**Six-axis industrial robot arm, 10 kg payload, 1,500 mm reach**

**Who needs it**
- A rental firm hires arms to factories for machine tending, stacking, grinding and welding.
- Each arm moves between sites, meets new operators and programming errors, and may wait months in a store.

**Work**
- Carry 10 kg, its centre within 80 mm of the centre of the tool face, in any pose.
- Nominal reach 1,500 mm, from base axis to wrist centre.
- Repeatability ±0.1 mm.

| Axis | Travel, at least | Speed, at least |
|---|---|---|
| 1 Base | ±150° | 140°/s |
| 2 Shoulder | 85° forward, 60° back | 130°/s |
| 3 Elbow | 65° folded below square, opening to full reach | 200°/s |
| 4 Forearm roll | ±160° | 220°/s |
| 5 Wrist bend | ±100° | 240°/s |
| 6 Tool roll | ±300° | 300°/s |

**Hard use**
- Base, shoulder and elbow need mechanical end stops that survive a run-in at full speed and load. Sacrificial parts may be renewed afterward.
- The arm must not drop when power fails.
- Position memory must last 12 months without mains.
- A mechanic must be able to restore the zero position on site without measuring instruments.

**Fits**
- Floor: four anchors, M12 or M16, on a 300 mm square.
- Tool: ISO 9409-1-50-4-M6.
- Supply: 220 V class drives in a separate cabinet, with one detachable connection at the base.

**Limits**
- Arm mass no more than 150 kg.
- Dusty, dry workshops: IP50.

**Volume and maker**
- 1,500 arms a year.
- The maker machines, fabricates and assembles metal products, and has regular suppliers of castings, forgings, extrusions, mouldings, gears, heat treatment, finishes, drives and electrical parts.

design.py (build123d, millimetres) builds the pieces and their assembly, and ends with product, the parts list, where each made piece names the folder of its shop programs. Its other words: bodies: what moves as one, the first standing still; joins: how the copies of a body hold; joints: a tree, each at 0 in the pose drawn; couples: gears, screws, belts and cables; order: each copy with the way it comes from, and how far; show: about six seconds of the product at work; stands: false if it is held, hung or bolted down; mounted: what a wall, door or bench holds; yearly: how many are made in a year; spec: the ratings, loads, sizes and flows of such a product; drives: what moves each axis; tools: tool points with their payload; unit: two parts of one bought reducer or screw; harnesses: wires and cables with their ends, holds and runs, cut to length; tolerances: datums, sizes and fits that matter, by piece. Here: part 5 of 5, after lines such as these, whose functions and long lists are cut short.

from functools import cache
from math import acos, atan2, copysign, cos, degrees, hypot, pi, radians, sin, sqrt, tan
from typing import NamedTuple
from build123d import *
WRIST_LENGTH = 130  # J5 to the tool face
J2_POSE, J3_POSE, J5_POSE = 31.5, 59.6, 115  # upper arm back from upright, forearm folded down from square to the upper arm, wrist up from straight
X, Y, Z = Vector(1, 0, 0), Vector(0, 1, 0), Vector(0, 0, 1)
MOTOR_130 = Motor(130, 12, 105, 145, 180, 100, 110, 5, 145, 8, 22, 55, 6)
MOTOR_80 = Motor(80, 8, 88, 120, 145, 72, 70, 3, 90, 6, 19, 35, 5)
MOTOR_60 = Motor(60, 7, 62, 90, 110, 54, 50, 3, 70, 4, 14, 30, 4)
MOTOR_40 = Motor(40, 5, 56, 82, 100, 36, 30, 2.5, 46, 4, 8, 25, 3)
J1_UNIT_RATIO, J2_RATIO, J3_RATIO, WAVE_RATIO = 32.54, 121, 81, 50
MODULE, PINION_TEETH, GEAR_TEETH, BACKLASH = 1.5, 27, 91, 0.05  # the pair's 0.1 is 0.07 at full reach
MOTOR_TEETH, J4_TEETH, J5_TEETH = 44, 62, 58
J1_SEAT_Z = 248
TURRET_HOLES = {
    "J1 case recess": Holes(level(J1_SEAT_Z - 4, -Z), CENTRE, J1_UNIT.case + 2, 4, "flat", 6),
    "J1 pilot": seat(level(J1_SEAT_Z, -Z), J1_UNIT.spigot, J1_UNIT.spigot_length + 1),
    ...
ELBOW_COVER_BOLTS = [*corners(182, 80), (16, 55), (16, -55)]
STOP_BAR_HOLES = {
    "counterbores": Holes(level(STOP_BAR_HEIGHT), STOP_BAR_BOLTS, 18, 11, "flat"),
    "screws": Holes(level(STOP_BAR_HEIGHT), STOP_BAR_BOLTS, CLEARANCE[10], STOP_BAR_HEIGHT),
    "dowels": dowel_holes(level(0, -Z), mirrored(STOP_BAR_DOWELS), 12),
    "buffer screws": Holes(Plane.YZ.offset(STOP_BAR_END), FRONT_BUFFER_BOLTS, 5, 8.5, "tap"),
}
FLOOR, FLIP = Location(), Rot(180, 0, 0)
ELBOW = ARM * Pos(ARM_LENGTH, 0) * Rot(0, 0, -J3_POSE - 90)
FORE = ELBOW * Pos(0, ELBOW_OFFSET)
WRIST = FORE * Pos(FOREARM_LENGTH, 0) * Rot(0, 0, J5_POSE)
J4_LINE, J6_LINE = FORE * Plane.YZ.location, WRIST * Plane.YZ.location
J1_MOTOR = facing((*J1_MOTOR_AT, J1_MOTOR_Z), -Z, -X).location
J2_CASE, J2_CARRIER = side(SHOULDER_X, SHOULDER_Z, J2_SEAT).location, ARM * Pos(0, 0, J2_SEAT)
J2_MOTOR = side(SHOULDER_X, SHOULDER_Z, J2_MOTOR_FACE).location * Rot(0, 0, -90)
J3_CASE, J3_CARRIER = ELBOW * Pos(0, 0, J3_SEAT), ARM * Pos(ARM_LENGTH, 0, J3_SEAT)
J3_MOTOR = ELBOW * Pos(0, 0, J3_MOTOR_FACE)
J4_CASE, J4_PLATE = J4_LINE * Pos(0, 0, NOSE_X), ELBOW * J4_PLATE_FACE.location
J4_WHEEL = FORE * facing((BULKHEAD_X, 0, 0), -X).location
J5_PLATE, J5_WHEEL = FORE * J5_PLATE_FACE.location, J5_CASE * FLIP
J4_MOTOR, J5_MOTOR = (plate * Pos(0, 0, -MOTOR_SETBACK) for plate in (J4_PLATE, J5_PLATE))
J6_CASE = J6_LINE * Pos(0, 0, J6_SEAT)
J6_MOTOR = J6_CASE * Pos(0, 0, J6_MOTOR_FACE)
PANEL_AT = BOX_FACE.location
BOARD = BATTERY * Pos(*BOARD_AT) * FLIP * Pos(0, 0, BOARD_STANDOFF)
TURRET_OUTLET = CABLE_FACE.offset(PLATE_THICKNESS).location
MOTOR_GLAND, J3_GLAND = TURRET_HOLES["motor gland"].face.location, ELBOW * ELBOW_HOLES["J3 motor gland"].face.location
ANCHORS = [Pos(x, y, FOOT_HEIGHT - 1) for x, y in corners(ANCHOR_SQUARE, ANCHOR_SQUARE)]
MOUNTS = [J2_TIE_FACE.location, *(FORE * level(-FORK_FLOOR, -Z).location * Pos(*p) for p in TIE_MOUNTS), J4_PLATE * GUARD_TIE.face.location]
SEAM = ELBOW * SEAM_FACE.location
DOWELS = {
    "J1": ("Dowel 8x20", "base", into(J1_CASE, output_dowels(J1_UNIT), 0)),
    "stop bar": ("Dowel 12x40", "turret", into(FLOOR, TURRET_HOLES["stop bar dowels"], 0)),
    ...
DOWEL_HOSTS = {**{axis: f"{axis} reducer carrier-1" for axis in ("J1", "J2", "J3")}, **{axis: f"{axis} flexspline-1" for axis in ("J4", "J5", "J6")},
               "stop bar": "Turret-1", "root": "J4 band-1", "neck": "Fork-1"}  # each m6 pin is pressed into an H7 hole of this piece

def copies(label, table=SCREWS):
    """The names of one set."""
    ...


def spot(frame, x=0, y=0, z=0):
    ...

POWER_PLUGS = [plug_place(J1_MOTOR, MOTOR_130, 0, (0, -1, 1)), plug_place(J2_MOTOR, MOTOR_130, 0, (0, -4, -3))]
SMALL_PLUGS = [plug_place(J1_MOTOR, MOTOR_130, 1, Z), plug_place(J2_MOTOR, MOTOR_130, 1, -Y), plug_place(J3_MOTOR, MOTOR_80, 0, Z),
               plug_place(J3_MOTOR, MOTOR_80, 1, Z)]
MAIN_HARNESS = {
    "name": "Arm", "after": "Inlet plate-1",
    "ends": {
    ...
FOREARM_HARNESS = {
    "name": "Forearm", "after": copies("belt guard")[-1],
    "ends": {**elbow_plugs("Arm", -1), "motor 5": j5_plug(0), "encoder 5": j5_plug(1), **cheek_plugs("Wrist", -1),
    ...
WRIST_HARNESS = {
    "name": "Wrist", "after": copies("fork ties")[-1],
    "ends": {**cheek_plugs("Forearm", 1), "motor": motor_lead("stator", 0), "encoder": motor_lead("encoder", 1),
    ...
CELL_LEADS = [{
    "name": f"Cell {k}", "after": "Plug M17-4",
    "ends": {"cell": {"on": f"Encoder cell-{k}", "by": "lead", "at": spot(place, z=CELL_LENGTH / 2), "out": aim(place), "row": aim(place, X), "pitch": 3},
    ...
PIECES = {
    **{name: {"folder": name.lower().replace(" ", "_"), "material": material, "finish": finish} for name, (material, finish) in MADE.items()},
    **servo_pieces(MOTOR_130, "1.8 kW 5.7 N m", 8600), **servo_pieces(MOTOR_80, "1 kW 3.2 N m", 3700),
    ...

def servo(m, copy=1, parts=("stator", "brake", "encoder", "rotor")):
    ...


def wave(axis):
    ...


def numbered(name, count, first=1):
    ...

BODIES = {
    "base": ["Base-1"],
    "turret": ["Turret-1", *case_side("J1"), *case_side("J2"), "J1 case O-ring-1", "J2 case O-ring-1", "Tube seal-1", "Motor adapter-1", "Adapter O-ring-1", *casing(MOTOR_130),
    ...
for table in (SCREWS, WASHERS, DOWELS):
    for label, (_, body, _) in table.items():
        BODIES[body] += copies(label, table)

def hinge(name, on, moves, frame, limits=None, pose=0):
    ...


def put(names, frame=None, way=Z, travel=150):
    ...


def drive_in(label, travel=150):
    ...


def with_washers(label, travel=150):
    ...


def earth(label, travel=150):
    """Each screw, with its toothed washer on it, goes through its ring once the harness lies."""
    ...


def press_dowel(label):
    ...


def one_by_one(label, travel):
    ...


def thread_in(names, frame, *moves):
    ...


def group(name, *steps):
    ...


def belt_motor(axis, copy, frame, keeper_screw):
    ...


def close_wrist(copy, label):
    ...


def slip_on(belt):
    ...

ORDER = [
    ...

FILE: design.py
    group("J6 drive", put("J6 plate-1"), put(servo(MOTOR_40), J6_LINE, -Z), drive_in("J6 motor"), put(wave("J6"), J6_LINE), drive_in("J6 unit"),
          drive_in("J6 input"), press_dowel("J6"), put("@tool flange", J6_LINE), drive_in("flange"), drive_in("tool")),
    group("J5 unit", put(wave("J5")), press_dowel("J5")),
    group("fork", put("Fork-1"), press_dowel("neck"), put("Wrist body-1", FORE, X), put("Hub O-ring-1", FORE),
          put("@J5 unit", FORE), drive_in("J5 unit"), drive_in("J5 output"),
          put(["Bearing inner ring-2", "Bearing outer ring-2"], FORE, -Z), put("J5 stub-1", FORE, -Z), drive_in("stub"), put("Stub bush-1", FORE, -Z),
          put("J5 pulley-1", FORE), put("Pulley keeper-3", FORE), drive_in("J5 keeper"),
          put(numbered("Tie mount", 3, 2), FORE, -Z), drive_in("fork ties"), *earth("wrist earth"), put("@J6 drive", J6_LINE), drive_in("J6 plate")),
    put("@fork", FORE, X), *one_by_one("forearm neck", 22),  # a ball-ended bit drives them, leaning 10 degrees off the cone
    *(put(f"Plug M23-{k}", place) for k, place in enumerate(POWER_PLUGS, 1)), *(put(f"Plug M17-{k}", place) for k, place in enumerate(SMALL_PLUGS, 1)),
    group("cable plate", put("Cable plate-1"), put("Blind gland-1", TURRET_OUTLET), put("Blind gland nut-1", TURRET_OUTLET, -Z)),
    put("Fitting nut-1", TURRET_OUTLET, Z, 20), put("@cable plate", TURRET_OUTLET, Z, 20), put("Fitting nut-2", ELBOW), put("Inlet plate-1", ELBOW),
    # The arm's harness is threaded here, through the loose plates and nuts.
    put("Sleeve fitting-1", TURRET_OUTLET, Z, 20), drive_in("cable plate"), put("Turret gland-1", MOTOR_GLAND, Z, 30),
    *earth("base earth", 200), *earth("arm earth"),
    belt_motor("J4", 1, J4_MOTOR, "J4 keeper"), thread_in("@J4 motor", FORE, (-50, 0, 0), (0, 4, 0), (-170, 0, 0)), *with_washers("J4 plate"), slip_on("J4 belt-1"),
    group("belt guard", put("Belt guard-1"), put("Tie mount-5", MOUNTS[-1], Z, 30), drive_in("guard tie", 30), put("Nut M3-1", MOUNTS[-1], -Z)),
    put("@belt guard", J4_PLATE), drive_in("belt guard"), *earth("elbow earth"), *earth("fork earth"),
    put(["Elbow gland-1", "User socket-1"], ELBOW, -Z, 30), put("Sleeve fitting-2", ELBOW), drive_in("inlet"),
    belt_motor("J5", 2, J5_MOTOR, "J5 motor keeper"), put("@J5 motor", FORE), *with_washers("J5 plate"), slip_on("J5 belt-1"),
    group("panel", put("Connector panel-1"), put("Socket housing-1", PANEL_AT), drive_in("socket"),
          *(put(name, PANEL_AT) for name in numbered("Socket insert", 2)), *earth("panel earth")),
    group("hatch", put("Battery hatch-1"), put(["Standoff-1", "Standoff-2"], BOARD), put("Battery board-1", BOARD), drive_in("board"),
          put("Cell pad-1", BOARD), put("Encoder cell-1", BOARD), put("Encoder cell-2", BOARD), put("Cell strap-1", BOARD), drive_in("cell strap")),
    put("@panel", PANEL_AT), drive_in("panel"), put("@hatch", PANEL_AT), *with_washers("hatch"), put("Floor cover-1", FLOOR, -Z), drive_in("floor cover"),
    put("Elbow gasket-1", SEAM), put("Elbow cover-1", SEAM), put(numbered("Elbow cover sleeve", len(ELBOW_COVER_BOLTS)), SEAM), drive_in("elbow cover"),
    put("Zero hole plug-1", FORE, -Z), *close_wrist(1, "belt cover"), *close_wrist(2, "cable cover"),
    *(put(numbered(f"Anchor {part}", len(ANCHORS)), FLOOR, Z, 70) for part in ("stud", "washer", "nut")),
]

# The stop bar's two dowels share the blow of a J2 over-run, so both holes are round: they are reamed in one set-up, to a position of 0.02.
TOLERANCES = {name: {"datums": [spot(h.face.location), *(spot(h.face.location, *p, -1) for p in h.at)],
                     "features": [{"at": spot(h.face.location, *p, -h.depth / 2), "size": "H7", "position": 0.02} for p in h.at]}
              for name, h in (("Turret", TURRET_HOLES["stop bar dowels"]), ("Stop bar", STOP_BAR_HOLES["dowels"]))}

product = {
    "name": "Six-axis industrial robot arm, 10 kg, 1500 mm",
    "yearly": 1500,
    "pieces": PIECES,
    "bodies": BODIES,
    "tolerances": TOLERANCES,
    "joins": [["J4 cable tube-1", "J4 band-1", "press"], ["Zero hole plug-1", "Fork-1", "press"], ["Tube seal-1", "Turret-1", "press"],
              ["Bearing outer ring-1", "Elbow housing-1", "press"], ["Bearing outer ring-2", "Wrist body-1", "press"],
              ["J4 tube bush-1", "J4 cable tube-1", "press"], ["J4 tube bush-2", "J4 cable tube-1", "press"],
              ["Tube bush-1", "J1 cable tube-1", "press"], ["Tube bush-2", "J1 cable tube-1", "press"], ["Stub bush-1", "J5 stub-1", "press"],
              ["J4 seal-1", "J4 wave generator-1", "press"], ["Shaft guard-1", "Elbow housing-1", "glue"], ["Cell pad-1", "Battery hatch-1", "glue"],
              *([pin, host, "press"] for label, host in DOWEL_HOSTS.items() for pin in copies(label, DOWELS))],
    # The ranges are the controller's. The buffers meet just beyond them: J1 at 166.5 either way, J2 at -96 and +71.5, J3 at -88 (open) and +76 (folded).
    "joints": [
        hinge("J1", "base", "turret", Pos(0, 0, J1_SEAT_Z), (-165, 165)), hinge("J2", "turret", "upper arm", J2_CASE, (-95, 70), J2_POSE),
        hinge("J3", "upper arm", "elbow", J3_CASE * FLIP, (-85, 75), J3_POSE), hinge("J4", "elbow", "forearm", J4_CASE, (-180, 180)),
        hinge("J5", "forearm", "wrist", WRIST, (-115, 115), J5_POSE), hinge("J6", "wrist", "flange", J6_CASE, (-360, 360)),
        hinge("J1 gear", "turret", "J1 gear", Pos(0, 0, J1_SEAT_Z)), hinge("J1 rotor", "turret", "J1 rotor", J1_MOTOR * FLIP),
        hinge("J2 rotor", "turret", "J2 rotor", J2_MOTOR), hinge("J3 rotor", "elbow", "J3 rotor", J3_MOTOR),
        hinge("J4 shaft", "elbow", "J4 shaft", J4_WHEEL), hinge("J4 rotor", "elbow", "J4 rotor", J4_MOTOR),
        hinge("J5 input", "forearm", "J5 input", J5_WHEEL), hinge("J5 rotor", "forearm", "J5 rotor", J5_MOTOR),
        hinge("J6 rotor", "wrist", "J6 rotor", J6_MOTOR),
    ],
    "couples": [
        {"follows": "J1 gear", "drive": "J1", "ratio": -J1_UNIT_RATIO, "between": ["J1 reducer input-1", "J1 reducer carrier-1"], "unit": True},
        {"follows": "J1 rotor", "drive": "J1 gear", "ratio": -GEAR_TEETH / PINION_TEETH, "between": ["J1 pinion-1", "Centre gear-1"]},
        {"follows": "J2 rotor", "drive": "J2", "ratio": J2_RATIO, "between": ["J2 reducer input-1", "J2 reducer carrier-1"], "unit": True},
        {"follows": "J3 rotor", "drive": "J3", "ratio": J3_RATIO, "between": ["J3 reducer input-1", "J3 reducer carrier-1"], "unit": True},
        {"follows": "J4 shaft", "drive": "J4", "ratio": WAVE_RATIO, "between": ["J4 wave generator-1", "J4 flexspline-1"], "unit": True},
        {"follows": "J4 rotor", "drive": "J4 shaft", "ratio": J4_TEETH / MOTOR_TEETH, "between": ["Motor pulley-1", "J4 pulley-1"], "belt": "J4 belt-1"},
        {"follows": "J5 input", "drive": "J5", "ratio": -WAVE_RATIO, "between": ["J5 wave generator-1", "J5 flexspline-1"], "unit": True},
        {"follows": "J5 rotor", "drive": "J5 input", "ratio": J5_TEETH / MOTOR_TEETH, "between": ["Motor pulley-2", "J5 pulley-1"], "belt": "J5 belt-1"},
        {"follows": "J6 rotor", "drive": "J6", "ratio": -WAVE_RATIO, "between": ["J6 wave generator-1", "J6 flexspline-1"], "unit": True},
    ],
    # Rated: the motor's torque through the gearing at 80% (cycloidal) or 70% (strain wave), or the reducer's rating if that is less.
    # Peak: three times the motor's share, or what the reducer bears at starts and stops. The speeds take the motors to 3010 rpm at most.
    "drives": [{"joint": joint, "by": servo(m, copy, ("stator", "rotor")), "rated": rated, "peak": peak, "speed": speed, "brake": True}
               for joint, m, copy, rated, peak, speed in (
                   ("J1", MOTOR_130, 1, 490, 1225, 163), ("J2", MOTOR_130, 2, 550, 1650, 148), ("J3", MOTOR_80, 1, 207, 620, 223),
                   ("J4", MOTOR_60, 1, 31, 93, 250), ("J5", MOTOR_60, 2, 27, 69, 270), ("J6", MOTOR_40, 1, 11, 33, 337))],
    "tools": [{"on": "Tool flange-1", "at": spot(WRIST, WRIST_LENGTH), "payload_kg": 10}],  # with its centre within 80 of the flange
    "harnesses": [MAIN_HARNESS, FOREARM_HARNESS, WRIST_HARNESS, *CELL_LEADS],
    "order": ORDER,
    "show": [{"move": dict(zip(("J1", "J2", "J3", "J4", "J5", "J6"), pose)), "seconds": seconds} for pose, seconds in (
        ((-40, -50, -55, 0, -182, 0), 1.3), ((-40, -80, -52, 0, -149, 40), 0.8), ((-40, -45, -65, 0, -196, 40), 0.8),
        ((130, -55, -80, 90, -70, 220), 1.8), ((130, -75, -55, 0, -157, 360), 1), ((0, 0, 0, 0, 0, 0), 1.8))],
    "stands": False,
    "mounted": ["Base-1", *numbered("Anchor stud", len(ANCHORS))],
    "spec": {"grams": 130000, "volts": 220, "ip": 50, "mates": [["Tool flange-1", "PCD 50"], ["Base-1", "holes 300"]],
             "loads": [{"on": "Tool flange-1", "newtons": 98, "way": [0, 0, -1]}]},
}
